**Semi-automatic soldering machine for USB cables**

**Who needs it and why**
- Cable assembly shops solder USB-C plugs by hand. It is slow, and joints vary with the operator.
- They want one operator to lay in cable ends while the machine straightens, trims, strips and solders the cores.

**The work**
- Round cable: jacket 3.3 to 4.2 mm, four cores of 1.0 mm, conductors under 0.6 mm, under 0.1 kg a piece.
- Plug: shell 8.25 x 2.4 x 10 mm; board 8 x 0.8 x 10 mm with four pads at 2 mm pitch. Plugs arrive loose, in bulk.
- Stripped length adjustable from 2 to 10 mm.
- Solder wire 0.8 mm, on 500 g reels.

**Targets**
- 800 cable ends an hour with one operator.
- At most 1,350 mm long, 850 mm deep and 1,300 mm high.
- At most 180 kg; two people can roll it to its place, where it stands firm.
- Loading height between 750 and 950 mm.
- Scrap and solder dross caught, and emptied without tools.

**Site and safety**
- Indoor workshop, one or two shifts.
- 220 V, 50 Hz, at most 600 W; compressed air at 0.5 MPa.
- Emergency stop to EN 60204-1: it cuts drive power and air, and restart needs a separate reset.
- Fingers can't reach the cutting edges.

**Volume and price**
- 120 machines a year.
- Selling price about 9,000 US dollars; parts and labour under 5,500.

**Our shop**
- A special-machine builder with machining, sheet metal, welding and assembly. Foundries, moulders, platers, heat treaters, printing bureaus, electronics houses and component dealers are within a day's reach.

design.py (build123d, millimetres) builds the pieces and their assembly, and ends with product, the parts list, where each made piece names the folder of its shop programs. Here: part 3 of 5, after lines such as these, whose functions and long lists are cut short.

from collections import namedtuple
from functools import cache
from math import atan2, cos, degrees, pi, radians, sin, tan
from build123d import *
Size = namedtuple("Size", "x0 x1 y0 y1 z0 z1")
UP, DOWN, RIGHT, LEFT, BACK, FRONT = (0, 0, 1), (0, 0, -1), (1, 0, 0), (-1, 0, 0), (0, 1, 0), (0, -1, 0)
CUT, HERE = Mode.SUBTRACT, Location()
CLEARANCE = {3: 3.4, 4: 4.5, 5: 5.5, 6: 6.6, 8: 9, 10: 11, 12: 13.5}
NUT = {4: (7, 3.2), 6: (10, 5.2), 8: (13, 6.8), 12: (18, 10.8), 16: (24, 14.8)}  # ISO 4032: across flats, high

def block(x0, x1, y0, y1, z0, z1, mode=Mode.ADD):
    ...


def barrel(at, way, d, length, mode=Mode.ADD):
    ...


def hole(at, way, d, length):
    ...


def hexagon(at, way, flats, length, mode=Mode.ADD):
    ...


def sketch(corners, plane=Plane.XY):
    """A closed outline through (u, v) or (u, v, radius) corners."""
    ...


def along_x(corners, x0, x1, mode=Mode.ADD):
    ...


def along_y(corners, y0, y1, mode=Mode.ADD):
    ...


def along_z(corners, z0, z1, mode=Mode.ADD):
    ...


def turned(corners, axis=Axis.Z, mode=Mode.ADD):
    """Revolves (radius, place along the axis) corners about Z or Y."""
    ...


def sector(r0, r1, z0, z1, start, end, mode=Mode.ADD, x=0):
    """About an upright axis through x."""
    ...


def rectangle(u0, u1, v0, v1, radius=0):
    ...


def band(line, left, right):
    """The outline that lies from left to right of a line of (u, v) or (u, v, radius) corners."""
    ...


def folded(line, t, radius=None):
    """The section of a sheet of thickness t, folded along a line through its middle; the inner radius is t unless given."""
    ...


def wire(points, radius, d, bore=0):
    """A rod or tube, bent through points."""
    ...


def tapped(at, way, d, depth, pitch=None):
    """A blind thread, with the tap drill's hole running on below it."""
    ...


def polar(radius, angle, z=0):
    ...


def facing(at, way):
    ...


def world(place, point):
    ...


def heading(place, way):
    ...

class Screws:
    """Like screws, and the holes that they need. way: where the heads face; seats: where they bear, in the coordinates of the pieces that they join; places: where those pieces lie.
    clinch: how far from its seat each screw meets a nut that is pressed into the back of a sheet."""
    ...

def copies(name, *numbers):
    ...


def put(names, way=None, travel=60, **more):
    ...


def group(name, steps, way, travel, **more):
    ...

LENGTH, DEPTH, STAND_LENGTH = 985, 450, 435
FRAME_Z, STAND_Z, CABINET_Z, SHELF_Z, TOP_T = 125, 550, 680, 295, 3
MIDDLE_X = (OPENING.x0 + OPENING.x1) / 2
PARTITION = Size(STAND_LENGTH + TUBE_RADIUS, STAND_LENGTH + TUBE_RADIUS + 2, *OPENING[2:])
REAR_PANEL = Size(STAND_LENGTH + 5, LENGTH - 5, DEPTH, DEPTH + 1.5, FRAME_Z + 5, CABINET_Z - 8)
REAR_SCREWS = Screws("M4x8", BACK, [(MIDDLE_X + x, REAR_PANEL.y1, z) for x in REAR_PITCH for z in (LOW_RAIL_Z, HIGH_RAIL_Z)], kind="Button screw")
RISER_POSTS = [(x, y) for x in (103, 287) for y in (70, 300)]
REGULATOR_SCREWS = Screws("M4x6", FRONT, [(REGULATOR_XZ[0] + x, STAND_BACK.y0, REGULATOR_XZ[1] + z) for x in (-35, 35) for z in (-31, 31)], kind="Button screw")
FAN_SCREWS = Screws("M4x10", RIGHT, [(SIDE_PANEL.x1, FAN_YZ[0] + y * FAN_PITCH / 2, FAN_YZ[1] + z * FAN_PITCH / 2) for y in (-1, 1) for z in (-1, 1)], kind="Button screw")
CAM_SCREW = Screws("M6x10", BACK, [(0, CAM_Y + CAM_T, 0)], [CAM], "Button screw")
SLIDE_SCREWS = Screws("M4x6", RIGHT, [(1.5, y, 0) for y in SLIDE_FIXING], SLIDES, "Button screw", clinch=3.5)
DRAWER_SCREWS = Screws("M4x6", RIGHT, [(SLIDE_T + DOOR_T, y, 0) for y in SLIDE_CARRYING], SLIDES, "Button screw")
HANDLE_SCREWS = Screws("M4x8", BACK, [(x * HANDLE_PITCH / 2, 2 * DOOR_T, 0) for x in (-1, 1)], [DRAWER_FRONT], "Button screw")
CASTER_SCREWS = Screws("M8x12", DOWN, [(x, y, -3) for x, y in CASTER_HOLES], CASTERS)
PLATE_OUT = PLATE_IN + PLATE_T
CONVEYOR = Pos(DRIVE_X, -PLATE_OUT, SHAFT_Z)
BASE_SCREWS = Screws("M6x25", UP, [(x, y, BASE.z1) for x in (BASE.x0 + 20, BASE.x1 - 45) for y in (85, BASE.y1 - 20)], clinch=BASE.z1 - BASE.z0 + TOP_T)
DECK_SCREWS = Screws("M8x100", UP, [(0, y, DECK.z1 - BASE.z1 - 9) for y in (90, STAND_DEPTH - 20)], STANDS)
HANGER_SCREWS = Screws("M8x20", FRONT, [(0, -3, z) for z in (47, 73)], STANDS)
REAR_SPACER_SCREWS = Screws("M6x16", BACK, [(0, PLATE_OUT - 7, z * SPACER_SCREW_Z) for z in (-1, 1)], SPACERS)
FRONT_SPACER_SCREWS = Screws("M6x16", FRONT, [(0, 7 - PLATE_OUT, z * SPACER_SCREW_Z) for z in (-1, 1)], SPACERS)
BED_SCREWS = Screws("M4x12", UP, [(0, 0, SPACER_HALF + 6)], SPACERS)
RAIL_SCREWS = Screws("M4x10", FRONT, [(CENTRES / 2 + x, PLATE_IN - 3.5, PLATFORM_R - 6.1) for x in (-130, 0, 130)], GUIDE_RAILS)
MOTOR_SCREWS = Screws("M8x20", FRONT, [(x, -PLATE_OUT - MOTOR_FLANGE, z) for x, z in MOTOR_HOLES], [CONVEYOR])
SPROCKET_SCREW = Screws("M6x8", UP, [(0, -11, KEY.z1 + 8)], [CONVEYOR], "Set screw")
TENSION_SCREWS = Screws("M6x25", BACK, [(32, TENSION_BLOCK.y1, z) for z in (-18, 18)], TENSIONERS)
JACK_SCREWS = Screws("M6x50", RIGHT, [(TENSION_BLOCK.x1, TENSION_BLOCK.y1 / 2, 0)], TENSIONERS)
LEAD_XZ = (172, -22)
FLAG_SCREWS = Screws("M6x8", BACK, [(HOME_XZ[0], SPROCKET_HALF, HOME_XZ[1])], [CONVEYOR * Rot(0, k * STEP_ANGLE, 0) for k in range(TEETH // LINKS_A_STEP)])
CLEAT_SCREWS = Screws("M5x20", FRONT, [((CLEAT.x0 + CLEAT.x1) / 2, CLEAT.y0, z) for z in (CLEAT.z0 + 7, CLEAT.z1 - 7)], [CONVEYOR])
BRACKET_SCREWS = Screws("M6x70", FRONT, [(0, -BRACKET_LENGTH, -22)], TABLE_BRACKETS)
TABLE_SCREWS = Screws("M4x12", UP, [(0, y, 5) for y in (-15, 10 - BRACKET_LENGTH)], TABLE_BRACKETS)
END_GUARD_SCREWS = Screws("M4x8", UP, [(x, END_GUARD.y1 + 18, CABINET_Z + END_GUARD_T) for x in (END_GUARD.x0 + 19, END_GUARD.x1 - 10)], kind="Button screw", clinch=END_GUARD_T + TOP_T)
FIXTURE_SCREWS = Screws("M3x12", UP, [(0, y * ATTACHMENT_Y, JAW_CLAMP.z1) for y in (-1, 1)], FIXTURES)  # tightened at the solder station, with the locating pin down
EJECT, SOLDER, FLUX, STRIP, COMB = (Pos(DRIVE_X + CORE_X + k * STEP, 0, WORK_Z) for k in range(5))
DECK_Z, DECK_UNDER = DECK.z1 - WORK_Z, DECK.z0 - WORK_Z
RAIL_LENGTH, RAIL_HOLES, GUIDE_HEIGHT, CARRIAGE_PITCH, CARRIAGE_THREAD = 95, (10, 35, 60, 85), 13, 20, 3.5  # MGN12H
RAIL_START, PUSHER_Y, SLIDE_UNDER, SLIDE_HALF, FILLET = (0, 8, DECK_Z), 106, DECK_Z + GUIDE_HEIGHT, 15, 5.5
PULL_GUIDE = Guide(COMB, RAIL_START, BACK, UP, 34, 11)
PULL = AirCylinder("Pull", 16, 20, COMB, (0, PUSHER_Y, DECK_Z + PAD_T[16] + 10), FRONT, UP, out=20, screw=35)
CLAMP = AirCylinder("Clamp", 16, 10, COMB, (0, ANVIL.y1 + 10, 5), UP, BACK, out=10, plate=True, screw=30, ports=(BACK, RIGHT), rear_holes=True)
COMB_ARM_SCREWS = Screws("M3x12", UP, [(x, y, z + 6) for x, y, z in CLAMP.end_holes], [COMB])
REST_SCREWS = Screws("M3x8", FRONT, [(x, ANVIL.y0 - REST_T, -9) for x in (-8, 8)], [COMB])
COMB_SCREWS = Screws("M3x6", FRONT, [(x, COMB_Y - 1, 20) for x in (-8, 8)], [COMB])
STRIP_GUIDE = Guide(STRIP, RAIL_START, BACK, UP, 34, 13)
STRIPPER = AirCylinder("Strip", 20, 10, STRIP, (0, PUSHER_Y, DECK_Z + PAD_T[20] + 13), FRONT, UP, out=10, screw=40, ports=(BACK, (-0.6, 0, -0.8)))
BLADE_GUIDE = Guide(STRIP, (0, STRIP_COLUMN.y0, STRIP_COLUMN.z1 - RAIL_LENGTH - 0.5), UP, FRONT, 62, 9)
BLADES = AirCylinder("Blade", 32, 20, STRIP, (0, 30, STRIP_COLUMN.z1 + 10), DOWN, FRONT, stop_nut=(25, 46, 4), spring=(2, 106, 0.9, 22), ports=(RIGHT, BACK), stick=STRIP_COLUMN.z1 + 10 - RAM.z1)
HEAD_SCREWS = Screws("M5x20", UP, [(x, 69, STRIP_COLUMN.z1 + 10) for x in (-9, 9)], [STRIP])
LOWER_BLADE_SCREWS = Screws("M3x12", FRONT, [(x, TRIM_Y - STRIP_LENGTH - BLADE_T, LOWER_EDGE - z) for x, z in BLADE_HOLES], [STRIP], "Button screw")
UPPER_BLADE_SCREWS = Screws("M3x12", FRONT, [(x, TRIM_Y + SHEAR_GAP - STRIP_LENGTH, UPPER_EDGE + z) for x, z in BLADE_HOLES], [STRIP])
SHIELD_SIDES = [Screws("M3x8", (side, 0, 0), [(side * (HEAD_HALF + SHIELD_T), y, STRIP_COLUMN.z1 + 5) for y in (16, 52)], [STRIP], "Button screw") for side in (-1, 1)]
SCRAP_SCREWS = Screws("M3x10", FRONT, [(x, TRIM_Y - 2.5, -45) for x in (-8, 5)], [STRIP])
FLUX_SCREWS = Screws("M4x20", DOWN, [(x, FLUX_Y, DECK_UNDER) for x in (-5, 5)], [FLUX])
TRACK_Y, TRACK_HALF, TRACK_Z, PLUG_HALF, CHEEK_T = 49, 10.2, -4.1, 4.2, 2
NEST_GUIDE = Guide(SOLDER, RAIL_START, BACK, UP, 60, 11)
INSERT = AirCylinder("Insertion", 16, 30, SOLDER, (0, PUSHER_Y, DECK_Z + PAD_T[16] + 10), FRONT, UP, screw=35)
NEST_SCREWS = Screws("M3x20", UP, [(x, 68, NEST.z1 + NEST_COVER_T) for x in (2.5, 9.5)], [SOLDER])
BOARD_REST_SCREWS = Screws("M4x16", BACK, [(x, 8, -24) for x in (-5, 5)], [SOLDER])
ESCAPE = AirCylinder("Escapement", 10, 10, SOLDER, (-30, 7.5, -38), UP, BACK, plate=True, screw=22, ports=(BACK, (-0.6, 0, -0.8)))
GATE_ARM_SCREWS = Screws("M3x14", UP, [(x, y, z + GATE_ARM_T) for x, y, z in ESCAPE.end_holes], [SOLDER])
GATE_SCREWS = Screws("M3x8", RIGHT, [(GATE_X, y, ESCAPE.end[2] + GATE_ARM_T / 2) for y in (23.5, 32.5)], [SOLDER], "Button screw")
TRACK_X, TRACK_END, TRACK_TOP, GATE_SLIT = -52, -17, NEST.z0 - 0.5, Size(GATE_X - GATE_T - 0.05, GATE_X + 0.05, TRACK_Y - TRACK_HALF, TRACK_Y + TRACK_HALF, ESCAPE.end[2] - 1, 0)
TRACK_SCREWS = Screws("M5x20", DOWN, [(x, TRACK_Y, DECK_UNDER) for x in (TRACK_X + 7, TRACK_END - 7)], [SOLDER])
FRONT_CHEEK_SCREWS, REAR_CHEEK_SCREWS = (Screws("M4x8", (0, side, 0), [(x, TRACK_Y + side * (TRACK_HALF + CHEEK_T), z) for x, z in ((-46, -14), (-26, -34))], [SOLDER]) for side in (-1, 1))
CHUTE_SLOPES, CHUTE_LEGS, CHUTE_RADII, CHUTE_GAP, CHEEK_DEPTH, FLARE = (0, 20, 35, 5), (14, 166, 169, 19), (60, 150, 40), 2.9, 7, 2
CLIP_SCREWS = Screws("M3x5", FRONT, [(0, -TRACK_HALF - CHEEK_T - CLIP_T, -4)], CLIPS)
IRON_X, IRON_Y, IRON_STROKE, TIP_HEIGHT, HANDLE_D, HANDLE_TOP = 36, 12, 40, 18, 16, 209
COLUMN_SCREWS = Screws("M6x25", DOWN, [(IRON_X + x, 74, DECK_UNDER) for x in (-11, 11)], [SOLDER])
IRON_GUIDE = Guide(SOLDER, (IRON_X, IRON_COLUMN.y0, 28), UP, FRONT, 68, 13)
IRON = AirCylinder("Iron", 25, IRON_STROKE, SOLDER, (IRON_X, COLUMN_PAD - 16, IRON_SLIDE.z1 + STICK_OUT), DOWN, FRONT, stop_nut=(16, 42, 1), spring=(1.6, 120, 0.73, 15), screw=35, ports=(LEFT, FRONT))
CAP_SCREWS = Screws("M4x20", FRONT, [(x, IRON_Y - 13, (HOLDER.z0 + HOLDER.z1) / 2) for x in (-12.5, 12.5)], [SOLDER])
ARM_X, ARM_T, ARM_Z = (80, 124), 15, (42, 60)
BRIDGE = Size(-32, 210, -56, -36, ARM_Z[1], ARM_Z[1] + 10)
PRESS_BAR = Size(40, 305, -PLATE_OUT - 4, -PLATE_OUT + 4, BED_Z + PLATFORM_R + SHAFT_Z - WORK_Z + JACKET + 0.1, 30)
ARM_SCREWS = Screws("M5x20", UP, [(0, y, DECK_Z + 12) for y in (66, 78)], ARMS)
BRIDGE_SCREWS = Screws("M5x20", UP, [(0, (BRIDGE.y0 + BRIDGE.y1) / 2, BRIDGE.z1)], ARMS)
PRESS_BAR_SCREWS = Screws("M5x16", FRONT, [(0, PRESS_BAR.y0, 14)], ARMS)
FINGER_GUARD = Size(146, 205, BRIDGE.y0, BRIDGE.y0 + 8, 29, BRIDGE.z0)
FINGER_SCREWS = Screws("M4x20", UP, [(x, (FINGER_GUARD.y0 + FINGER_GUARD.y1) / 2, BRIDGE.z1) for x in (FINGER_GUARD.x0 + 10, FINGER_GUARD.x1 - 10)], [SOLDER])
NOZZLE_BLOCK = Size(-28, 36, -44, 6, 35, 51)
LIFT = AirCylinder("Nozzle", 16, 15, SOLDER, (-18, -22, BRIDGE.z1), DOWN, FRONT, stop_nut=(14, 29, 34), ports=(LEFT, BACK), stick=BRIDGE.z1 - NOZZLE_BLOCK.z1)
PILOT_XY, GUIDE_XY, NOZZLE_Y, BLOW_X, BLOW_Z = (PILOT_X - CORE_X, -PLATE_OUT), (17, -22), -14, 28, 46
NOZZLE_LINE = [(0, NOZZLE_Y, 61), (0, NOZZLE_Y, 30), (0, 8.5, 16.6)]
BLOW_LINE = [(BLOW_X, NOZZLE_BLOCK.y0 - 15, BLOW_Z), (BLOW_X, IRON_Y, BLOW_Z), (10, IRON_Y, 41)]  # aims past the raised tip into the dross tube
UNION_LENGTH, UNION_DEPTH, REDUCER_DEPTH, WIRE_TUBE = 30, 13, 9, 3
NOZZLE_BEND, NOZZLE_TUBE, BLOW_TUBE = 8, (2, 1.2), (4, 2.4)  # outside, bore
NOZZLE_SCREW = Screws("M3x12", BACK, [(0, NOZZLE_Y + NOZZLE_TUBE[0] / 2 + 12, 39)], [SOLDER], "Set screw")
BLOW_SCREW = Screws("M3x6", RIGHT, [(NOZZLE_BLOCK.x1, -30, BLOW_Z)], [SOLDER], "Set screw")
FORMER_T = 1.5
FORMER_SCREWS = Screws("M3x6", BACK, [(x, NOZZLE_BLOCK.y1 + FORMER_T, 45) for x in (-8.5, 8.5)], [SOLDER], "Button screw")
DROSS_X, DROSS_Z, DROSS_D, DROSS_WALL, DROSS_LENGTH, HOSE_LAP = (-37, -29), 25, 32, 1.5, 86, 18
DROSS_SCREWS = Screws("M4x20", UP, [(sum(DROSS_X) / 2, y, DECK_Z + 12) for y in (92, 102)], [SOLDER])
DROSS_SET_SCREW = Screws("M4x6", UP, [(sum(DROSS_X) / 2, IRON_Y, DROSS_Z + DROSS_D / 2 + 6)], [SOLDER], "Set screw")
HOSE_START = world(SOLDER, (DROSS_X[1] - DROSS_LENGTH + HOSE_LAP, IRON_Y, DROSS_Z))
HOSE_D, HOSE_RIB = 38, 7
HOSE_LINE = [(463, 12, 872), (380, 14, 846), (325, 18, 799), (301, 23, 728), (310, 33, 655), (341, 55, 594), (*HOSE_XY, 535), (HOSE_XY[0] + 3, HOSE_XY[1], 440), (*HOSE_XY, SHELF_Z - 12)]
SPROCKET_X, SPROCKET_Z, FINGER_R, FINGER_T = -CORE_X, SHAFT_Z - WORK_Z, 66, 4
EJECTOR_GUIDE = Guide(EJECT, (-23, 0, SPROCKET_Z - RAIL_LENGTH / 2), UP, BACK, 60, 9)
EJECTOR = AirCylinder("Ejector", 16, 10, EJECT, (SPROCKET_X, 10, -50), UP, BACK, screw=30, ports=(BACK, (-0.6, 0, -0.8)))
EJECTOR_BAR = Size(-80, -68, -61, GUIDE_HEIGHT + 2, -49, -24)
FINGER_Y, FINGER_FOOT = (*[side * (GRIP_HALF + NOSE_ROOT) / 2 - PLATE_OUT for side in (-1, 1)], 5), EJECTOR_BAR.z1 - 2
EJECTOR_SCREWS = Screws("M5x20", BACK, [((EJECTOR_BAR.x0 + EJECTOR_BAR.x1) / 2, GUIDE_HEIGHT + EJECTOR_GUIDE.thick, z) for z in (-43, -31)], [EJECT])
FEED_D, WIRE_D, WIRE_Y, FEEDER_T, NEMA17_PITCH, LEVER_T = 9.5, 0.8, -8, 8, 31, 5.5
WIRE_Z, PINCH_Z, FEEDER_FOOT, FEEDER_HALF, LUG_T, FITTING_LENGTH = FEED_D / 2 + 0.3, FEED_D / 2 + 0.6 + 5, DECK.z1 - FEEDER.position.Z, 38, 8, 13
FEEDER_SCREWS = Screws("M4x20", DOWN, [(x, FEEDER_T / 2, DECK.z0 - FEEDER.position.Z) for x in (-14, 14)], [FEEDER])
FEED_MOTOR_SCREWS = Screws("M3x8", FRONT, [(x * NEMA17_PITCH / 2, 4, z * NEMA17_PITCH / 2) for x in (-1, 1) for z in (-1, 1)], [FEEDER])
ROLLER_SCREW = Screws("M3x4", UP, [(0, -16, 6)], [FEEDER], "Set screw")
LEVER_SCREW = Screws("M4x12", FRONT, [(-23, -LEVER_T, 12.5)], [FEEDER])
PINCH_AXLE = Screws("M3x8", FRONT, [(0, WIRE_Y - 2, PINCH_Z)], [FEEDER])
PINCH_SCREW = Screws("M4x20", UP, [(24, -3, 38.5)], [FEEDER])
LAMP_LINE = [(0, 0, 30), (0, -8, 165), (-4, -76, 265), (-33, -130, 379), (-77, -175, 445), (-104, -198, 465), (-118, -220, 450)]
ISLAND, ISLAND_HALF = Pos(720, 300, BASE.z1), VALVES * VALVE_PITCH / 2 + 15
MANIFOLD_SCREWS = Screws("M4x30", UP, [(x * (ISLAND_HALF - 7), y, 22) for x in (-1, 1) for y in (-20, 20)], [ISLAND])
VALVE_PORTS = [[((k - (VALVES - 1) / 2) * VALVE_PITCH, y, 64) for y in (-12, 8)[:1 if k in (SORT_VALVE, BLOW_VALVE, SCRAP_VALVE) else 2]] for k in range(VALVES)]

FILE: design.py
@cache
def make_bridge_arm():
    (under, top), foot = ARM_Z, DECK_Z + 12
    with BuildPart() as arm:
        along_x([(30, DECK_Z), (85, DECK_Z), (85, foot), (54, foot, FILLET), (54, top, 10), (BRIDGE.y0, top), (BRIDGE.y0, under), (PRESS_BAR.y1, under, FILLET), (PRESS_BAR.y1, 7), (PRESS_BAR.y1 + 12, 7),
                 (PRESS_BAR.y1 + 12, under, FILLET), (30, under, FILLET)], -ARM_T / 2, ARM_T / 2)
        ARM_SCREWS.clear()
        BRIDGE_SCREWS.tap()
        PRESS_BAR_SCREWS.tap(21)
    return arm.part


def make_bridge():
    x0, x1, y0, y1, z0, z1 = BRIDGE
    with BuildPart() as bridge:
        along_z([(x0, y0 + 14, 3), (0, y0 + 14, FILLET), (0, y0), (x1, y0), (x1, y1), (32, y1, FILLET), (32, -8, 3), (x0, -8, 3)], z0, z1)
        hole((*LIFT.end[:2], z0), UP, LIFT.nose, 10)
        hole((*GUIDE_XY, z0), UP, 6.1, 10)
        hole((0, NOZZLE_Y, z0), UP, 8, 10)
        BRIDGE_SCREWS.clear(frame=SOLDER)
        FINGER_SCREWS.clear()
    return bridge.part


def make_press_bar():
    """Runs in the fixtures' middle lane, 0.1 over the jacket, and presses it home under its right end. Its wide holes let it be set to the cable."""
    x0, x1, y0, y1, z0, z1 = PRESS_BAR
    with BuildPart() as bar:
        along_y([(x0, z0, 2), (x1 - 20, z0, 30), (x1, z0 + 5), (x1, z1 - 9), (x1 - 12, z1), (x0 + 105, z1), (x0 + 95, z1 - 7), (x0, z1 - 7, 2)], y0, y1)
        for seat, way in PRESS_BAR_SCREWS.spots(SOLDER):
            hole(seat, -way, CLEARANCE[6], y1 - y0)
    return bar.part


def make_finger_guard():
    x0, x1, y0, y1, z0, z1 = FINGER_GUARD
    middle = (x0 + x1) / 2
    with BuildPart() as guard:
        along_y([(x0, z1), (x0, z0), (middle - 15, z0, 3.5), (middle, 9, 2), (middle + 15, z0, 3.5), (x1, z0), (x1, z1)], y0, y1)
        FINGER_SCREWS.tap()
    return guard.part


def make_nozzle_block():
    x0, x1, y0, y1, z0, z1 = NOZZLE_BLOCK
    with BuildPart() as carrier:
        along_z([(x0, y0), (x1, y0), (x1, y1 - 10), (14, y1 - 10, FILLET), (14, y1), (x0, y1)], z0, z1)
        hole((*LIFT.end[:2], z0), UP, LIFT.rod_thread, z1 - z0)
        hole((*PILOT_XY, z0), UP, 5.98, z1 - z0)
        hole((*GUIDE_XY, z0), UP, 5.98, z1 - z0)
        hole((0, NOZZLE_Y, z0), UP, NOZZLE_TUBE[0] + 0.1, z1 - z0)
        hole((BLOW_X, y0, BLOW_Z), BACK, 4.1, y1 - y0)
        tapped((0, y1, NOZZLE_SCREW.seats[0][2]), FRONT, 3, y1 - NOZZLE_Y - 0.6)
        BLOW_SCREW.tap(x1 - BLOW_X)
        FORMER_SCREWS.tap()
    return carrier.part


def make_locating_pin():
    """Its point enters the fixture under the iron."""
    z0, z1 = NOZZLE_BLOCK[4:]
    with BuildPart() as pin:
        turned([(0, 6), (1, 6), (2, 10), (2, 18), (3.5, 18), (4, 18.5), (4, z0), (3.005, z0), (3.005, z1 - 2.5), (2.5, z1 - 2), (0, z1 - 2)])
    return pin.part


def make_solder_nozzle():
    with BuildPart() as nozzle:
        wire(NOZZLE_LINE, NOZZLE_BEND, *NOZZLE_TUBE)
    return nozzle.part


def make_blow_nozzle():
    with BuildPart() as nozzle:
        wire(BLOW_LINE, NOZZLE_BEND, *BLOW_TUBE)
    return nozzle.part


def make_blow_union():
    with BuildPart() as union:
        turned([(1.4, 0), (1.4, UNION_LENGTH - 2 * UNION_DEPTH), (2, UNION_LENGTH - 2 * UNION_DEPTH), (2, UNION_LENGTH - UNION_DEPTH), (4.5, UNION_LENGTH - UNION_DEPTH), (4.5, -UNION_DEPTH), (2, -UNION_DEPTH), (2, 0)])
    return union.part


def make_wire_union():
    """Holds the wire's PTFE tube against the end of the solder nozzle"""
    with BuildPart() as union:
        turned([(NOZZLE_TUBE[0] / 2, -REDUCER_DEPTH), (3.5, -REDUCER_DEPTH), (3.5, REDUCER_DEPTH), (WIRE_TUBE / 2, REDUCER_DEPTH), (WIRE_TUBE / 2, 0), (NOZZLE_TUBE[0] / 2, 0)])
    return union.part


def make_wire_fitting():
    """The PTFE tube passes through its collet, up to the roller"""
    with BuildPart() as fitting:
        barrel((0, 0, -LUG_T), UP, 5, LUG_T)
        hexagon((0, 0, 0), UP, 8, 5)
        barrel((0, 0, 0), UP, 7.5, FITTING_LENGTH)
        hole((0, 0, -LUG_T), UP, WIRE_TUBE + 0.1, FITTING_LENGTH + LUG_T)
    return fitting.part


def make_forming_blade():
    """Bends the cores down onto the pads; its window bears the end of the solder nozzle against knocks."""
    y = NOZZLE_BLOCK.y1
    with BuildPart() as former:
        along_y([(-13, 50, 1), (-13, 36), (-5.5, 28), (-5.5, 14.1), (5.5, 14.1), (5.5, 28), (13, 36), (13, 50, 1)], y, y + FORMER_T)
        along_y(rectangle(-1.05, 1.05, 15.9, 19.4, 1), y, y + FORMER_T, CUT)
        hole((0, y, NOZZLE_SCREW.seats[0][2]), BACK, CLEARANCE[3], FORMER_T)  # for the key of the nozzle's set screw
        FORMER_SCREWS.clear()
    return former.part


def make_dross_bracket():
    foot, top = DECK_Z + 12, DROSS_Z + 23
    with BuildPart() as bracket:
        along_x([(67, DECK_Z), (108, DECK_Z), (108, foot), (81, foot, FILLET), (81, top, 20), (IRON_Y - 21, top, 4), (IRON_Y - 21, DROSS_Z - 21, 4), (IRON_Y + 21, DROSS_Z - 21, 4), (IRON_Y + 21, DROSS_Z + 5, FILLET), (67, DROSS_Z + 5, FILLET)], *DROSS_X)
        hole((DROSS_X[0], IRON_Y, DROSS_Z), RIGHT, DROSS_D + 0.3, 10)
        hole((*DROSS_SET_SCREW.seats[0][:2], top), DOWN, 4, 10)
        DROSS_SCREWS.clear()
    return bracket.part


def make_dross_tube():
    with BuildPart() as tube:
        barrel((0, 0, 0), LEFT, DROSS_D, DROSS_LENGTH)
        hole((0, 0, 0), LEFT, DROSS_D - 2 * DROSS_WALL, DROSS_LENGTH)
    return tube.part


def make_hose():
    cuff = Vector(HOSE_START) - Vector(HOSE_LAP + 4, 0, 0)
    with BuildLine() as line:
        path = Spline(cuff, *HOSE_LINE, tangents=(LEFT, DOWN))
    count = 2 * round(path.length / HOSE_RIB)
    planes = [Plane(path @ (k / count), x_dir=(path % (k / count)).cross(Vector(BACK)), z_dir=path % (k / count)) for k in range(count + 1)]
    planes.insert(0, planes[0].offset(-HOSE_LAP - 4))
    ribs = [HOSE_D / 2 - 1.8 * (k > 0 and k % 2 == 0) for k in range(len(planes))]
    with BuildPart() as hose:
        add(Solid.make_loft([Wire.make_circle(r, plane) for r, plane in zip(ribs, planes)], ruled=True))
        add(Solid.make_loft([Wire.make_circle(DROSS_D / 2, plane) for plane in [planes[0].offset(-1), *planes[1::4], planes[-1].offset(1)]], ruled=True), mode=CUT)
    return hose.part


def make_hose_clip():
    with BuildPart() as clip:
        barrel((-4.5, 0, 0), RIGHT, HOSE_D + 1.4, 9)
        barrel((0, -12, HOSE_D / 2 + 3), BACK, 8, 24)
        block(-4, 4, -10, -9.3, 15, 38)
        hole((-4.5, 0, 0), RIGHT, HOSE_D, 9)
    return clip.part


def make_ejector_slide():
    x0, x1, _, seat, z0, z1 = EJECTOR_BAR
    (x, _, z), rear = EJECTOR.end, GUIDE_HEIGHT + EJECTOR_GUIDE.thick
    with BuildPart() as slide:
        along_y([(x0, z0), (-38, z0, FILLET), (-38, -75), (-9, -75), (-9, z, FILLET), (x + 8, z), (x + 8, z1), (x0, z1)], GUIDE_HEIGHT, rear)
        block(x - 8, x + 8, 4, GUIDE_HEIGHT, z, z1)
        block(x0, x1, GUIDE_HEIGHT, seat, z0, z1, CUT)
        EJECTOR_GUIDE.screws.clear()
        EJECTOR_SCREWS.clear()
        EJECTOR.tap()
    return slide.part


def make_ejector_bar():
    with BuildPart() as bar:
        block(*EJECTOR_BAR)
        for y in FINGER_Y:
            block(*EJECTOR_BAR[:2], y - FINGER_T / 2 - 0.05, y + FINGER_T / 2 + 0.05, FINGER_FOOT, EJECTOR_BAR.z1, CUT)
        EJECTOR_SCREWS.tap()
    return bar.part


@cache
def make_ejector_finger():
    """Its top lies 0.5 under the jacket, which runs in over its point; the fixtures' feet swing through under its hollow."""
    tail = EJECTOR_BAR.x0 - 8
    with BuildPart() as finger:
        along_y([(tail, FINGER_FOOT), (SPROCKET_X, FINGER_FOOT), (SPROCKET_X, -4.5), (3, -2, 3), (-14, -2, 20), (tail, FINGER_FOOT + 2)], -FINGER_T / 2, FINGER_T / 2)
        hole((SPROCKET_X, -FINGER_T / 2, SPROCKET_Z), BACK, 2 * FINGER_R, FINGER_T)
    return finger.part


def make_feeder_plate():
    with BuildPart() as plate:
        along_y([(-22, FEEDER_FOOT), (22, FEEDER_FOOT), (22, -40, FILLET), (FEEDER_HALF, -22), (FEEDER_HALF, 34), (-FEEDER_HALF, 34), (-FEEDER_HALF, -22), (-22, -40, FILLET)], 0, FEEDER_T)
        for x, d in ((-FEEDER_HALF, 5), (FEEDER_HALF - LUG_T, 3.2)):  # M5 for the tube's fitting, and the wire's eye
            block(x, x + LUG_T, -13, 0, WIRE_Z - 6, WIRE_Z + 6)
            hole((x, WIRE_Y, WIRE_Z), RIGHT, d, LUG_T)
        block(19, 29, -13, 0, 26, 34)
        hole((*PINCH_SCREW.seats[0][:2], 26), UP, 4, 8)
        hole((0, 0, 0), BACK, 22.2, FEEDER_T)  # NEMA 17 pilot
        FEED_MOTOR_SCREWS.clear(sunk=4)
        LEVER_SCREW.tap(20)
        FEEDER_SCREWS.tap()
    return plate.part


def make_feed_motor():
    with BuildPart() as motor:
        along_y([(x * u, z * v) for x, z, turn in ((1, 1, 1), (-1, 1, -1), (-1, -1, 1), (1, -1, -1)) for u, v in [(21, 17), (17, 21)][::turn]], FEEDER_T, FEEDER_T + 40)
        barrel((0, FEEDER_T, 0), FRONT, 22, 2)
        hole((0, 0, 0), BACK, 5.1, 30)
        hole((0, FEEDER_T + 8, 0), BACK, 22.2, 24.2)
        FEED_MOTOR_SCREWS.tap(9)
    return motor.part


def make_feed_rotor():
    with BuildPart() as rotor:
        barrel((0, -19, 0), BACK, 5, 48.9)
        barrel((0, FEEDER_T + 8.1, 0), BACK, 22, 24)
        block(-3, 3, -19, -4, 2, 3, CUT)
    return rotor.part


def make_feed_roller():
    """Knurled; a 1.8 degree step feeds 0.15."""
    with BuildPart() as roller:
        turned([(2.51, -20), (7, -20), (7, -12), (FEED_D / 2, -12), (FEED_D / 2, -2), (2.51, -2)], Axis.Y)
        hole((0, ROLLER_SCREW.seats[0][1], 0), UP, 3, 7)
    return roller.part


def make_pinch_lever():
    with BuildPart() as lever:
        along_y(rectangle(-28.5, 28.5, 6, PINCH_SCREW.seats[0][2] - PINCH_SCREW.length, 2), -LEVER_T, 0)
        barrel((0, WIRE_Y + 2, PINCH_Z), BACK, 5, 1)
        PINCH_AXLE.tap(10)
        LEVER_SCREW.clear()
    return lever.part


def make_spool_post():
    with BuildPart() as post:
        turned([(0, -10), (3.2, -10), (4, -9.2), (4, 205), (3, 206), (0, 206)])
    return post.part


def make_spool():
    with BuildPart() as spool:
        turned([(4.15, 0), (27.5, 0), (27.5, 2), (24, 2), (24, 40), (27.5, 40), (27.5, 42), (4.15, 42)])
    return spool.part


def make_lamp():
    aim = Vector(-0.12, -0.6, -0.8).normalized()
    with BuildLine() as neck:
        Spline(*LAMP_LINE, tangents=(UP, aim))
    with BuildSketch(Plane(LAMP_LINE[0])) as section:
        Circle(3.5)
    with BuildPart() as lamp:
        turned([(0, -12), (5, -12), (5, 0), (11, 0), (11, 8), (6, 12), (6, 31), (0, 31)])
        sweep(section.sketch, neck.wire())
        head = facing(LAMP_LINE[-1], aim)
        revolve(head * sketch([(0, -1), (6, -1), (8, 10), (21, 24, 10), (21, 46), (18, 46), (17, 42), (0, 42)], Plane.XZ), Axis(LAMP_LINE[-1], aim))
    return lamp.part


def make_valve_island():
    with BuildPart() as island:
        block(-ISLAND_HALF, ISLAND_HALF, -29, 29, 0, 22)
        for ports in VALVE_PORTS:
            block(ports[0][0] - 9, ports[0][0] + 9, -28, 28, 22, 49)
            for x, y, z in ports:
                barrel((x, y, 49), UP, 10, z - 49)
                hole((x, y, z), DOWN, 4.2, 8)
        barrel((ISLAND_HALF, 0, 11), RIGHT, 15, 18)
        hole((ISLAND_HALF + 18, 0, 11), LEFT, 8.2, 12)
        MANIFOLD_SCREWS.clear()
    return island.part


def make_valve_coils():
    with BuildPart() as coils:
        for ports in VALVE_PORTS:
            block(ports[0][0] - 8, ports[0][0] + 8, 28, 62, 24, 48)
        block(16 - ISLAND_HALF, ISLAND_HALF - 16, 44, 64, 46, 60)
    return coils.part


# ---------------------------------------------------------------- Bowl feeder. Its pieces are built about the bowl's axis, on top of the riser plate.

RISER = Size(6, 305, 48, 328, 735, 750)
WALL_R, WALL_T, OUTLET_T, OUTLET_HALF = 125, 2, 1, TRACK_HALF + 0.2
TRACK_R = WALL_R + 0.1 + OUTLET_T + OUTLET_HALF  # the outlet rail starts against the wall
BOWL = Pos(120, TRACK_Y + TRACK_R, RISER.z1)
POST_TOP, POST_LENGTH = RISER.z1, 222
POST_NUTS = (STAND_Z - TOP_T - NUT[12][1], STAND_Z, RISER.z0 - NUT[12][1])
BASE_R, BASE_Z, RIM_Z, SEAT_Z, COVER_TOP, COVER_T = 129, 5, 40, 50, 175, 1
MOUNTS, MOUNT_H = [polar(92, a) for a in (0, 120, 240)], 15
CARRIER_R, CARRIER_Z, FLOOR_Z, FLOOR_T = 112, 160, 178, 3
COVER_SCREWS = Screws("M4x8", RIGHT, [(WALL_R, 0, RIM_Z + 5)], [BOWL * Rot(0, 0, a) for a in (10, 100, 170)], "Button screw")
RIM_SCREW = Screws("M4x8", RIGHT, [(BASE_R, 0, 20)], [BOWL * Rot(0, 0, 264)], "Button screw")
GLAND_ANGLE, GLAND_Z, SEAM = 254, 108, (90.05, 449.95)  # rolled shells close at the rear

# Bowl and base swing against each other at about 53 Hz by themselves, and are driven at 50. All screws in the drive are set with locking compound, those of the leaves to 10 N m.
LEAN, PACK_R, LEAF_T, SHIM_T, CLAMP_T, LEAF_WIDTH, LEAF_SPAN, BLOCK_HEIGHT = 18, 90, 2, 1, 4, 30, 84, 26
LEAF_WAIST, WAIST_R = 12, 55
PACK_HALF = (CARRIER_Z - SEAT_Z) / 2
PACKS = [BOWL * Rot(0, 0, a) * Pos(0, -PACK_R, SEAT_Z + PACK_HALF) for a in (0, 120, 240)]
LOWER_ENDS, UPPER_ENDS = PACKS, [pack * Rot(0, 180, 0) for pack in PACKS]
LEANING = Rot(0, 90 - LEAN, 0)  # x down along the leaves, z across them
STACK = LEAF_T + SHIM_T / 2
LEAF_SCREWS = Screws("M6x20", heading(LEANING, UP), [world(LEANING, (LEAF_SPAN / 2, y * LEAF_WIDTH / 4, STACK + CLAMP_T)) for y in (-1, 1)], LOWER_ENDS + UPPER_ENDS)
BLOCK_SCREWS = Screws("M8x40", UP, [(-22, 0, BLOCK_HEIGHT - PACK_HALF)], LOWER_ENDS + UPPER_ENDS)
MAGNET_GAP, ARMATURE_T, ARMATURE_TOP = 0.8, 18, CARRIER_Z - 1
MAGNET_SCREWS = Screws("M6x20", UP, [(x, y, SEAT_Z + 8) for x in (-46, 46) for y in (-20, 20)], [BOWL])
ARMATURE_SCREWS = Screws("M6x20", UP, [(x, 0, FLOOR_Z - 7) for x in (-26, 26)], [BOWL])
BOWL_SCREW = Screws("M10x35", UP, [(0, 0, FLOOR_Z + FLOOR_T + 18)], [BOWL])  # 40 N m; with it tight, the leaves' screws are eased and tightened again, and the magnet's gap is gauged

RIM_TOP, EXIT_Z = 312, 272
EXIT_ARC, EXIT_GAP, RETURN_ARC = (180, 215), 3.3, (40, 65)
# Sorting. The plugs drift out to a fence, which closes in on the outlet rail; its sizes are struck about a centre left of the bowl's. A pin there trips those that come lengthwise, and swings them crosswise.
# Then only a ledge is left, under the shell of a plug whose board touches the fence: all others fall into the pan. Over the ledge a jet blows them off too, unless a fibre sees pads on the board
FENCE_X, FENCE_R, FENCE_HEIGHT, FENCE_ARC, TRIP_ANGLE, LEDGE_ARC, LEDGE, SORT_ANGLE = -10, 147.2, 6, (178, 273.8), 235, (246, 268), (10.3, 16), 259
FENCE = Pos(FENCE_X, 0, EXIT_Z)
TRIP_PIN, TRIP_D = world(FENCE, polar(FENCE_R - 1.1, TRIP_ANGLE, -WALL_T)), 2
SORTER, SORTER_BLOCK = FENCE * Rot(0, 0, SORT_ANGLE + 90) * Pos(0, -FENCE_R, 0), Size(-9, 9, -11, 8, FENCE_HEIGHT + 1, 15)
PAD_SENSOR, SORT_JET = (-4, 3.5, SORTER_BLOCK.z1), Location(Plane((4, SORTER_BLOCK.y0, 11), x_dir=RIGHT, z_dir=FRONT))
SPIRAL_WIDTH, SPIRAL_PITCH, HUB_R = 20, 40, 100
HUB_RIM, HUB_RAMP, HUB_HOLLOW = 10, 6, 0.3
SPIRAL_TURNS = (EXIT_Z - FLOOR_Z - FLOOR_T) / SPIRAL_PITCH  # it starts flush with the floor
SPIRAL_R, SPIRAL_START = WALL_R - WALL_T - SPIRAL_WIDTH / 2, EXIT_ARC[0] - 0.5 - 360 * SPIRAL_TURNS
SPIRAL_Z = EXIT_Z - WALL_T / 2 - SPIRAL_PITCH * SPIRAL_TURNS
PAN_R, PAN_Z, PAN_HIGH, PAN_LOW, PAN_ARC = 198, 218, 264, 242, (120, 268)
SHIELD_R, SHIELD_ARC, DOUBLER_ARC = 165, (314, 380), (283, 322)
OUTLET, OUTLET_LENGTH = Pos(0, -TRACK_R, EXIT_Z) * Rot(0, CHUTE_SLOPES[-1], 0), 186.5  # it ends 1 short of the chute and 0.3 above it; the posts' nuts set its height
RETURN_FROM, RETURN_TO = (Vector(polar(r, angle, PAN_Z + WALL_T)) for r, angle in ((PAN_R - 3.5, 33), (WALL_R - 3, 62)))
RETURN_GUIDE = Location(Plane(RETURN_FROM, x_dir=RETURN_TO - RETURN_FROM, z_dir=UP))
STRUT_X, DOUBLER_T, RATING_T, RATING_ARC = 105, 1.5, 0.5, (289, 322)


def make_riser_plate():
    with BuildPart() as plate:
        along_z(rectangle(*RISER[:4], 10), *RISER[4:])
        for xy in RISER_POSTS:
            hole((*xy, RISER.z0), UP, 12, 15)
        for at in MOUNTS:
            hole(world(BOWL, at), DOWN, CLEARANCE[8], 15)
    return plate.part


@cache
def make_riser_post():
    with BuildPart() as post:
        barrel((0, 0, 0), DOWN, 12, POST_LENGTH)
    return post.part


@cache
def make_rubber_mount():
    with BuildPart() as mount:
        turned([(0, -25), (4, -25), (4, 0), (15, 0), (15, MOUNT_H), (4, MOUNT_H), (4, MOUNT_H + 12), (0, MOUNT_H + 12)])
    return mount.part


@cache
def make_lock_nut():
    with BuildPart() as nut:
        hexagon((0, 0, 0), UP, *NUT[8])
        barrel((0, 0, 0), UP, 12, 9.2)
        hole((0, 0, 0), UP, 8, 9.2)
    return nut.part


def make_bowl_base():
    spigot = WALL_R - COVER_T - 0.2
    with BuildPart() as base:
        turned([(0, BASE_Z), (BASE_R - 1, BASE_Z), (BASE_R, BASE_Z + 1), (BASE_R, RIM_Z - 1), (BASE_R - 1, RIM_Z), (spigot, RIM_Z), (spigot, SEAT_Z - 1), (spigot - 1, SEAT_Z), (0, SEAT_Z)])
        for x, y, _ in MOUNTS:
            hole((x, y, 0), UP, 36, MOUNT_H)
            tapped((x, y, MOUNT_H), UP, 8, 15)
        for screws in (BLOCK_SCREWS, MAGNET_SCREWS, COVER_SCREWS, RIM_SCREW):
            screws.tap(frame=BOWL)
    return base.part


def make_bowl_carrier():
    with BuildPart() as carrier:
        turned([(0, CARRIER_Z), (CARRIER_R - 1, CARRIER_Z), (CARRIER_R, CARRIER_Z + 1), (CARRIER_R, FLOOR_Z - 1), (CARRIER_R - 1, FLOOR_Z), (0, FLOOR_Z)])
        BLOCK_SCREWS.tap(45, frame=BOWL)
        ARMATURE_SCREWS.clear(sunk=7)
        BOWL_SCREW.tap(40)
    return carrier.part


@cache
def make_spring_block():
    def face(z):
        return (-z * tan(radians(LEAN)) - STACK / cos(radians(LEAN)), z)
    with BuildPart() as seat:
        along_y([(-32, -PACK_HALF), face(-PACK_HALF), face(BLOCK_HEIGHT - PACK_HALF), (-32, BLOCK_HEIGHT - PACK_HALF)], -LEAF_WIDTH / 2, LEAF_WIDTH / 2)
        LEAF_SCREWS.tap()
        BLOCK_SCREWS.clear()
    return seat.part


@cache
def make_leaf():
    """A leaf of 152 N/mm. Its waist gives way on edge as the bowl twists, so that its ends don't slip in their clamps; the waist's edges are dressed lengthwise."""
    with BuildPart() as leaf:
        along_z(rectangle(-LEAF_SPAN / 2 - 11, LEAF_SPAN / 2 + 11, -LEAF_WIDTH / 2, LEAF_WIDTH / 2, 2), 0, LEAF_T)
        for side in (-1, 1):
            barrel((0, side * (LEAF_WAIST / 2 + WAIST_R), 0), UP, 2 * WAIST_R, LEAF_T, CUT)
        with GridLocations(LEAF_SPAN, LEAF_WIDTH / 2, 2, 2):
            Hole(CLEARANCE[6] / 2)
    return leaf.part


def pack_plate(t):
    along_z(rectangle(-11, 11, -LEAF_WIDTH / 2, LEAF_WIDTH / 2, 2), 0, t)
    with GridLocations(0, LEAF_WIDTH / 2, 1, 2):
        Hole(CLEARANCE[6] / 2)


@cache
def make_leaf_shim():
    with BuildPart() as shim:
        pack_plate(SHIM_T)
    return shim.part


@cache
def make_leaf_clamp():
    with BuildPart() as clamp:
        pack_plate(CLAMP_T)
    return clamp.part


def make_magnet():
    top = ARMATURE_TOP - ARMATURE_T - MAGNET_GAP
    with BuildPart() as magnet:
        block(-54, 54, -28, 28, SEAT_Z, SEAT_Z + 8)
        block(-38, 38, -22, 22, SEAT_Z + 8, top)
        along_z(rectangle(-26, 26, -38, 38, 10), SEAT_Z + 24, top - 4)
        MAGNET_SCREWS.clear()
    return magnet.part


def make_armature():
    with BuildPart() as armature:
        block(-38, 38, -22, 22, ARMATURE_TOP - ARMATURE_T, ARMATURE_TOP)
        ARMATURE_SCREWS.tap(24)
    return armature.part


def make_gap_shim():
    """Chosen from 0.3 to 2 thick, with a feeler gauge in the magnet's gap; it slides in under the slackened screws"""
    r = CLEARANCE[6] / 2
    with BuildPart() as shim:
        along_z(rectangle(-38, 38, -22, 22, 2), ARMATURE_TOP, CARRIER_Z)
        for x, _, _ in ARMATURE_SCREWS.seats:
            along_z(rectangle(x - r, x + r, -30, r, r - 0.1), ARMATURE_TOP, CARRIER_Z, CUT)
    return shim.part


def make_drive_cover():
    with BuildPart() as cover:
        sector(WALL_R - COVER_T, WALL_R, RIM_Z + 0.5, COVER_TOP, *SEAM)  # clear of the turned corner
        COVER_SCREWS.clear(frame=BOWL)
        hole(polar(WALL_R - 5, GLAND_ANGLE, GLAND_Z), polar(1, GLAND_ANGLE), 12, 8)
    return cover.part


def make_rating_plate():
    with BuildPart() as plate:
        sector(WALL_R, WALL_R + RATING_T, 108, 158, *RATING_ARC)
        fillet(plate.edges().sort_by(SortBy.LENGTH)[:4], 4)
    return plate.part

def make_bowl_floor():
    with BuildPart() as floor:
        barrel((0, 0, FLOOR_Z), UP, 2 * (WALL_R - WALL_T), FLOOR_T)
        sector(SPIRAL_R - SPIRAL_WIDTH / 2 - 0.2, WALL_R, FLOOR_Z, FLOOR_Z + FLOOR_T, SPIRAL_START - 0.2, SPIRAL_START + 360 * WALL_T / SPIRAL_PITCH + 0.5, CUT)  # the track rises out of it
        BOWL_SCREW.clear()
    return floor.part


def make_bowl_hub():
    """A cone that sends the plugs out to the track, and the washer of the one screw that holds the bowl.
    It is hollow underneath and springs as the screw draws it down, so that its rim grips the floor against the drive's twist."""
    z, top, rim = FLOOR_Z + FLOOR_T, BOWL_SCREW.seats[0][2], HUB_R - HUB_RIM
    with BuildPart() as hub:
        turned([(5.5, z + HUB_HOLLOW), (rim - HUB_RAMP, z + HUB_HOLLOW), (rim, z), (HUB_R, z), (HUB_R, z + 7), (11, top), (5.5, top)])
    return hub.part


def make_bowl_wall():
    """Its exit passes one layer of plugs; those that ride on others are wiped off."""
    with BuildPart() as wall:
        sector(WALL_R - WALL_T, WALL_R, FLOOR_Z, RIM_TOP, *SEAM)
        sector(WALL_R - 5, WALL_R + 5, EXIT_Z - WALL_T, EXIT_Z + EXIT_GAP, *EXIT_ARC, CUT)
        sector(WALL_R - 5, WALL_R + 5, PAN_Z + WALL_T, PAN_Z + 14, *RETURN_ARC, CUT)
    return wall.part


def make_spiral_track():
    with BuildLine() as line:
        Helix(SPIRAL_PITCH, SPIRAL_PITCH * SPIRAL_TURNS, SPIRAL_R)
    path = line.wire()
    with BuildSketch(Plane(path @ 0, x_dir=RIGHT, z_dir=path % 0)) as section:
        Rectangle(SPIRAL_WIDTH, WALL_T)
    with BuildPart() as track:
        sweep(section.sketch, path, is_frenet=True)
    return track.part


def make_outer_track():
    under = EXIT_Z - WALL_T
    with BuildPart() as track:
        sector(WALL_R, PAN_R, under, EXIT_Z, EXIT_ARC[0] - 6, 270)
        sector(FENCE_R + 2 * WALL_T, 2 * PAN_R, under, EXIT_Z, 160, 290, CUT, FENCE_X)
        sector(HUB_R + 1, WALL_R + 1, under, EXIT_Z, EXIT_ARC[0] + 0.2, EXIT_ARC[1] - 0.2)
        sector(FENCE_R, FENCE_R - SORTER_BLOCK.y0 + 2, under, EXIT_Z, SORT_ANGLE - 4, SORT_ANGLE + 4, x=FENCE_X)
        sector(FENCE_R - LEDGE[0], FENCE_R, under, EXIT_Z, *LEDGE_ARC, CUT, FENCE_X)
        sector(HUB_R, FENCE_R - LEDGE[1], under, EXIT_Z, *LEDGE_ARC, CUT, FENCE_X)
        hole(TRIP_PIN, UP, TRIP_D - 0.02, WALL_T)
    return track.part


def make_track_fence():
    with BuildPart() as fence:
        sector(FENCE_R, FENCE_R + WALL_T, 0, FENCE_HEIGHT, *FENCE_ARC)
    return fence.part


def make_sorter_block():
    """Reaches over the fence, with the fibre and the jet above the plugs' boards."""
    x0, x1, y0, y1, z0, z1 = SORTER_BLOCK
    x, _, z = SORT_JET.position
    with BuildPart() as sorter:
        block(*SORTER_BLOCK)
        block(x0, x1, y0, -WALL_T - 0.5, 0, z0)
        hole(PAD_SENSOR, DOWN, 4, z1 - z0)
        hole(SORT_JET.position, BACK, 5, 6)
        hole(SORT_JET.position, BACK, 4.2, 16.5)
        hole((x, PAD_SENSOR[1], z0), UP, 1.5, z - z0)
    return sorter.part


def make_exit_wedge():
    """Pushes the plugs from the spiral out through the wall"""
    with BuildPart() as wedge:
        sector(HUB_R + 1, WALL_R + 1, EXIT_Z, EXIT_Z + 3, EXIT_ARC[0] + 1, EXIT_ARC[1] - 0.3)
        block(-PAN_R, SPIRAL_WIDTH / 2 - SPIRAL_R, -PAN_R, 0, EXIT_Z, EXIT_Z + 3, CUT)
    return wedge.part


def make_return_guide():
    """Leads what has fallen into the pan back onto the spiral"""
    with BuildPart() as guide:
        block(0, (RETURN_TO - RETURN_FROM).length, -WALL_T / 2, WALL_T / 2, 0, 10)
    return guide.part


def make_pan_floor():
    with BuildPart() as floor:
        turned(rectangle(WALL_R, PAN_R - WALL_T, PAN_Z, PAN_Z + WALL_T))
    return floor.part


def make_pan_wall():
    with BuildPart() as wall:
        sector(PAN_R - WALL_T, PAN_R, PAN_Z, PAN_HIGH, *SEAM)
        sector(PAN_R - 5, PAN_R + 5, PAN_LOW, PAN_HIGH, PAN_ARC[1], PAN_ARC[0] + 360, CUT)
    return wall.part


def make_shield_wall():
    with BuildPart() as wall:
        sector(SHIELD_R - WALL_T, SHIELD_R, PAN_Z + WALL_T, RIM_TOP, *SHIELD_ARC)
        along_x([(-130, 304), (130, 254), (130, RIM_TOP), (-130, RIM_TOP)], 0, PAN_R, CUT)
    return wall.part


def make_wall_doubler():
    """Stiffens the rim beside the outlet."""
    with BuildPart() as doubler:
        sector(WALL_R, WALL_R + DOUBLER_T, EXIT_Z + 6, RIM_TOP, *DOUBLER_ARC)
    return doubler.part


def make_outlet_rail():
    """The ends of its flanges are blended into wall and fence with weld"""
    half = OUTLET_HALF + OUTLET_T / 2
    with BuildPart() as rail:
        along_x(folded([(-half, 6), (-half, -OUTLET_T / 2), (half, -OUTLET_T / 2), (half, 6)], OUTLET_T), 0.1, OUTLET_LENGTH)
    return rail.part


def make_outlet_strut():
    left, right = (world(OUTLET, (STRUT_X + x, 0, -OUTLET_T)) for x in (-12, 12))
    with BuildPart() as strut:
        along_y([(left[0], PAN_Z + WALL_T), (right[0], PAN_Z + WALL_T), right[::2], left[::2]], -TRACK_R - 1, -TRACK_R + 1)
    return strut.part


@cache
def make_grommet(hole_d, t):
    """For a hole of that size in sheet that lies from z = 0 to t."""
    r = hole_d / 2
    with BuildPart() as grommet:
        turned([(r - 2.5, -1.5), (r + 1.2, -1.5), (r + 1.2, 0), (r, 0), (r, t), (r + 1.2, t), (r + 1.2, t + 1.5), (r - 2.5, t + 1.5)])
    return grommet.part


def make_cord_grip(t):
    """With a sleeve for a 6 mm lead, for a 12 hole in sheet that lies from z = 0 to t."""
    with BuildPart() as grip:
        turned([(3, -1.5), (7.2, -1.5), (7.2, 0), (6, 0), (6, t), (7.5, t), (7.5, t + 8, 1), (5, t + 16, 1), (3, t + 16)])
    return grip.part


def pack_steps(n):
    """Pack n of three: its leaves are clamped to both blocks before it is bolted down."""
    across = heading(PACKS[n - 1] * LEANING, UP)
    layers = [[f"Leaf-{2 * n - 1}"], copies("Leaf shim", n, n + 3), [f"Leaf-{2 * n}"], [f"Leaf clamp-{n}", f"Spring block-{n + 3}"]]
    return group(f"pack {n}", [put([f"Spring block-{n}", f"Leaf clamp-{n + 3}"]), *[put(layer, across, 20) for layer in layers], *LEAF_SCREWS.steps(n - 1, n + 2)], UP, 30)


# ---------------------------------------------------------------- Controls

STUD_LENGTH, PANEL_T = 20, 2
PANEL = Size(MIDDLE_X - 220, MIDDLE_X + 220, REAR_PANEL.y1 - STUD_LENGTH - PANEL_T, REAR_PANEL.y1 - STUD_LENGTH, 230, 625)
PANEL_SCREWS = Screws("M4x8", FRONT, [(x, PANEL.y0, z) for x in (PANEL.x0 + 14, PANEL.x1 - 14) for z in (PANEL.z0 + 14, PANEL.z1 - 14)], kind="Button screw")
DIN_RAIL, DIN_LENGTH = Pos(MIDDLE_X, PANEL.y0, 520), 420  # EN 60715, 35 x 7.5
DIN_SCREWS = Screws("M4x6", FRONT, [(x * (DIN_LENGTH / 2 - 8), -1, 0) for x in (-1, 1)], [DIN_RAIL], "Button screw", clinch=1 + PANEL_T)
Module = namedtuple("Module", "x wide high deep")
BREAKER, CONTACTOR, SUPPLY = Module(-178, 36, 82, 70), Module(-137, 45, 78, 85), Module(-92, 40, 125, 113)
RELAY, TERMINALS, PLC = Module(-57, 22.5, 100, 115), Module(-4, 80, 46, 44), Module(117, 160, 90, 82)
DRIVER_Z, DRIVER_EAR = 335, 9
INDEX_DRIVER, FEED_DRIVER = Module(-140, 80, 150, 125), Module(-30, 34, 100, 76)
DRIVERS = Pos(MIDDLE_X, PANEL.y0, DRIVER_Z)
DRIVER_SCREWS = Screws("M4x8", FRONT, [(m.x, -3, z * (m.high / 2 + DRIVER_EAR)) for m in (INDEX_DRIVER, FEED_DRIVER) for z in (-1, 1)], [DRIVERS], "Button screw", clinch=3 + PANEL_T)
BOARD_SIZE, BOARD_T, BOARD_STUD = (100, 70), 1.6, 10
BOARD = Pos(MIDDLE_X + 115, PANEL.y1 - BOARD_STUD, DRIVER_Z) * Rot(90, 0, 0)
BOARD_HOLES = [(x * (BOARD_SIZE[0] / 2 - 5), y * (BOARD_SIZE[1] / 2 - 5)) for x in (-1, 1) for y in (-1, 1)]
BOARD_SCREWS = Screws("M3x6", UP, [(x, y, BOARD_T) for x, y in BOARD_HOLES], [BOARD], "Button screw")
INLET = Pos(540, REAR_PANEL.y1, 196)
INLET_SCREWS = Screws("M3x6", BACK, [(x, 3, 0) for x in (-20, 20)], [INLET], "Button screw", clinch=3 + REAR_PANEL.y1 - REAR_PANEL.y0)
EARTHS, LUG = [facing((PANEL.x0 + 16, PANEL.y0, 430), FRONT), facing((PARTITION.x1, 370, 450), RIGHT)], 0.8  # on the mounting plate, and on the frame
EARTH_SCREWS = Screws("M4x6", UP, [(0, 0, 2 * LUG)], EARTHS, "Button screw", clinch=2 * LUG + PANEL_T)
CORD_GRIP = (880, REAR_PANEL.y0, 196)
FOOT_SWITCH = Pos(640, DEPTH, 0)  # stowed under the frame; its lead lets it stand at the loading place
Entry = namedtuple("Entry", "x y d")  # a lead's own hole in the duct's grommet
MOTOR_ENTRY, IRON_ENTRY, COIL_ENTRY, FEED_ENTRY, PLUG_ENTRY = Entry(-76, -4, 8), Entry(-58, -4, 5), Entry(0, -4, 8), Entry(19, -4, 5), Entry(-20, -4, 2.5)
HOME_ENTRY, LAMP_ENTRY, CABLE_ENTRY, AIR_ENTRY = Entry(36, -4, 4), Entry(48, -4, 4), Entry(60, -4, 4), Entry(78, -2, 8)
REED_ENTRIES = {k: Entry(0.75 * ports[0][0], 7, 2.5) for k, ports in enumerate(VALVE_PORTS) if len(ports) == 2}

BOX, BOX_T, BOX_BORDER = Size(4, 362, 340, 445, STAND_Z, 706), 1.5, (14, 30)
BOX_HOLE = (200, 385)
BOWL_CONTROLLER = Size(60, 165, 352, 430, STAND_Z, STAND_Z + 62)
CONTROLLER_SCREWS = Screws("M4x8", DOWN, [(x, 375, STAND_Z - TOP_T) for x in (BOWL_CONTROLLER.x0 + 15, BOWL_CONTROLLER.x1 - 15)], kind="Button screw")
SOLDER_STATION = Size(272, 384, 345, 440, BOX.z1, BOX.z1 + 86)
STATION_SCREWS = Screws("M4x8", DOWN, [(x, 372, BOX.z1 - BOX_T) for x in (SOLDER_STATION.x0 + 14, BOX.x1 - 45)], kind="Button screw")
CONVEYOR_GROMMET = CONVEYOR * facing((LEAD_XZ[0], -PLATE_OUT, LEAD_XZ[1]), BACK)


def make_rear_panel():
    with BuildPart() as panel:
        along_y(rectangle(*REAR_PANEL[:2], *REAR_PANEL[4:], 4), *REAR_PANEL[2:4])
        REAR_SCREWS.clear()
        for x, _, z in PANEL_SCREWS.seats:
            hole((x, REAR_PANEL.y0, z), BACK, 7.1, 2)
        x, _, z = INLET.position
        along_y(rectangle(x - 13.75, x + 13.75, z - 15.6, z + 15.6, 2), *REAR_PANEL[2:4], CUT)  # IEC 60320 C14 with a fuse drawer
        INLET_SCREWS.nut_holes()
        hole(CORD_GRIP, BACK, 12, 2)
    return panel.part


def make_mounting_plate():
    with BuildPart() as plate:
        along_y(rectangle(*PANEL[:2], *PANEL[4:], 4), *PANEL[2:4])
        PANEL_SCREWS.clear()
        for screws in (DIN_SCREWS, DRIVER_SCREWS, EARTH_SCREWS):
            screws.nut_holes()
        for x, y in BOARD_HOLES:
            hole(world(BOARD, (x, y, 0)), BACK, 4.2, BOARD_STUD)
    return plate.part


def make_din_rail():
    with BuildPart() as rail:
        along_x(band([(-7, -17.5), (-7, -13), (-0.5, -13), (-0.5, 13), (-7, 13), (-7, 17.5)], 0.5, -0.5), -DIN_LENGTH / 2, DIN_LENGTH / 2)
        DIN_SCREWS.clear()
    return rail.part


def make_module(m, poles):
    """A unit that clips onto the rail, with a row of screw terminals above and below its nose."""
    x0, x1, shoulder = m.x - m.wide / 2, m.x + m.wide / 2, 0.7 * m.deep
    with BuildPart() as module:
        block(x0, x1, -shoulder, -3, -m.high / 2, m.high / 2)
        block(x0, x1, -m.deep, -shoulder, 12 - m.high / 2, m.high / 2 - 12)
        block(x0, x1, -7.5, -6.5, -17.5, 17.5, CUT)
        block(x0, x1, -6.5, -3, -15.5, 15.5, CUT)
        for k in range(poles):
            for z in (-1, 1):
                hole((x0 + (k + 0.5) * m.wide / poles, -shoulder, z * (m.high / 2 - 6)), BACK, 5, 3)
    return module.part


def make_driver(m):
    with BuildPart() as driver:
        block(m.x - m.wide / 2, m.x + m.wide / 2, -m.deep, 0, -m.high / 2, m.high / 2)
        block(m.x - m.wide / 2, m.x + m.wide / 2, -3, 0, -m.high / 2 - 2 * DRIVER_EAR, m.high / 2 + 2 * DRIVER_EAR)
        for y in range(12, m.deep - 10, 12):
            block(m.x - m.wide / 2, m.x - m.wide / 4, -y - 6, -y, -m.high / 2, m.high / 2, CUT)
        DRIVER_SCREWS.clear()
    return driver.part


def make_valve_board():
    with BuildPart() as board:
        along_z(rectangle(-BOARD_SIZE[0] / 2, BOARD_SIZE[0] / 2, -BOARD_SIZE[1] / 2, BOARD_SIZE[1] / 2), 0, BOARD_T)
        with Locations(*BOARD_HOLES):
            Hole(1.6)
    return board.part


def make_mains_inlet():
    with BuildPart() as inlet:
        along_y(rectangle(-25, 25, -17.5, 17.5, 6), 0, 3)
        along_y(rectangle(-13.5, 13.5, -15.4, 15.4, 2), -22, 0)
        block(-12, 12, -14, 3, -4, 12, CUT)
        block(-11, 11, 2, 3, -14, -7, CUT)
        INLET_SCREWS.clear()
    return inlet.part
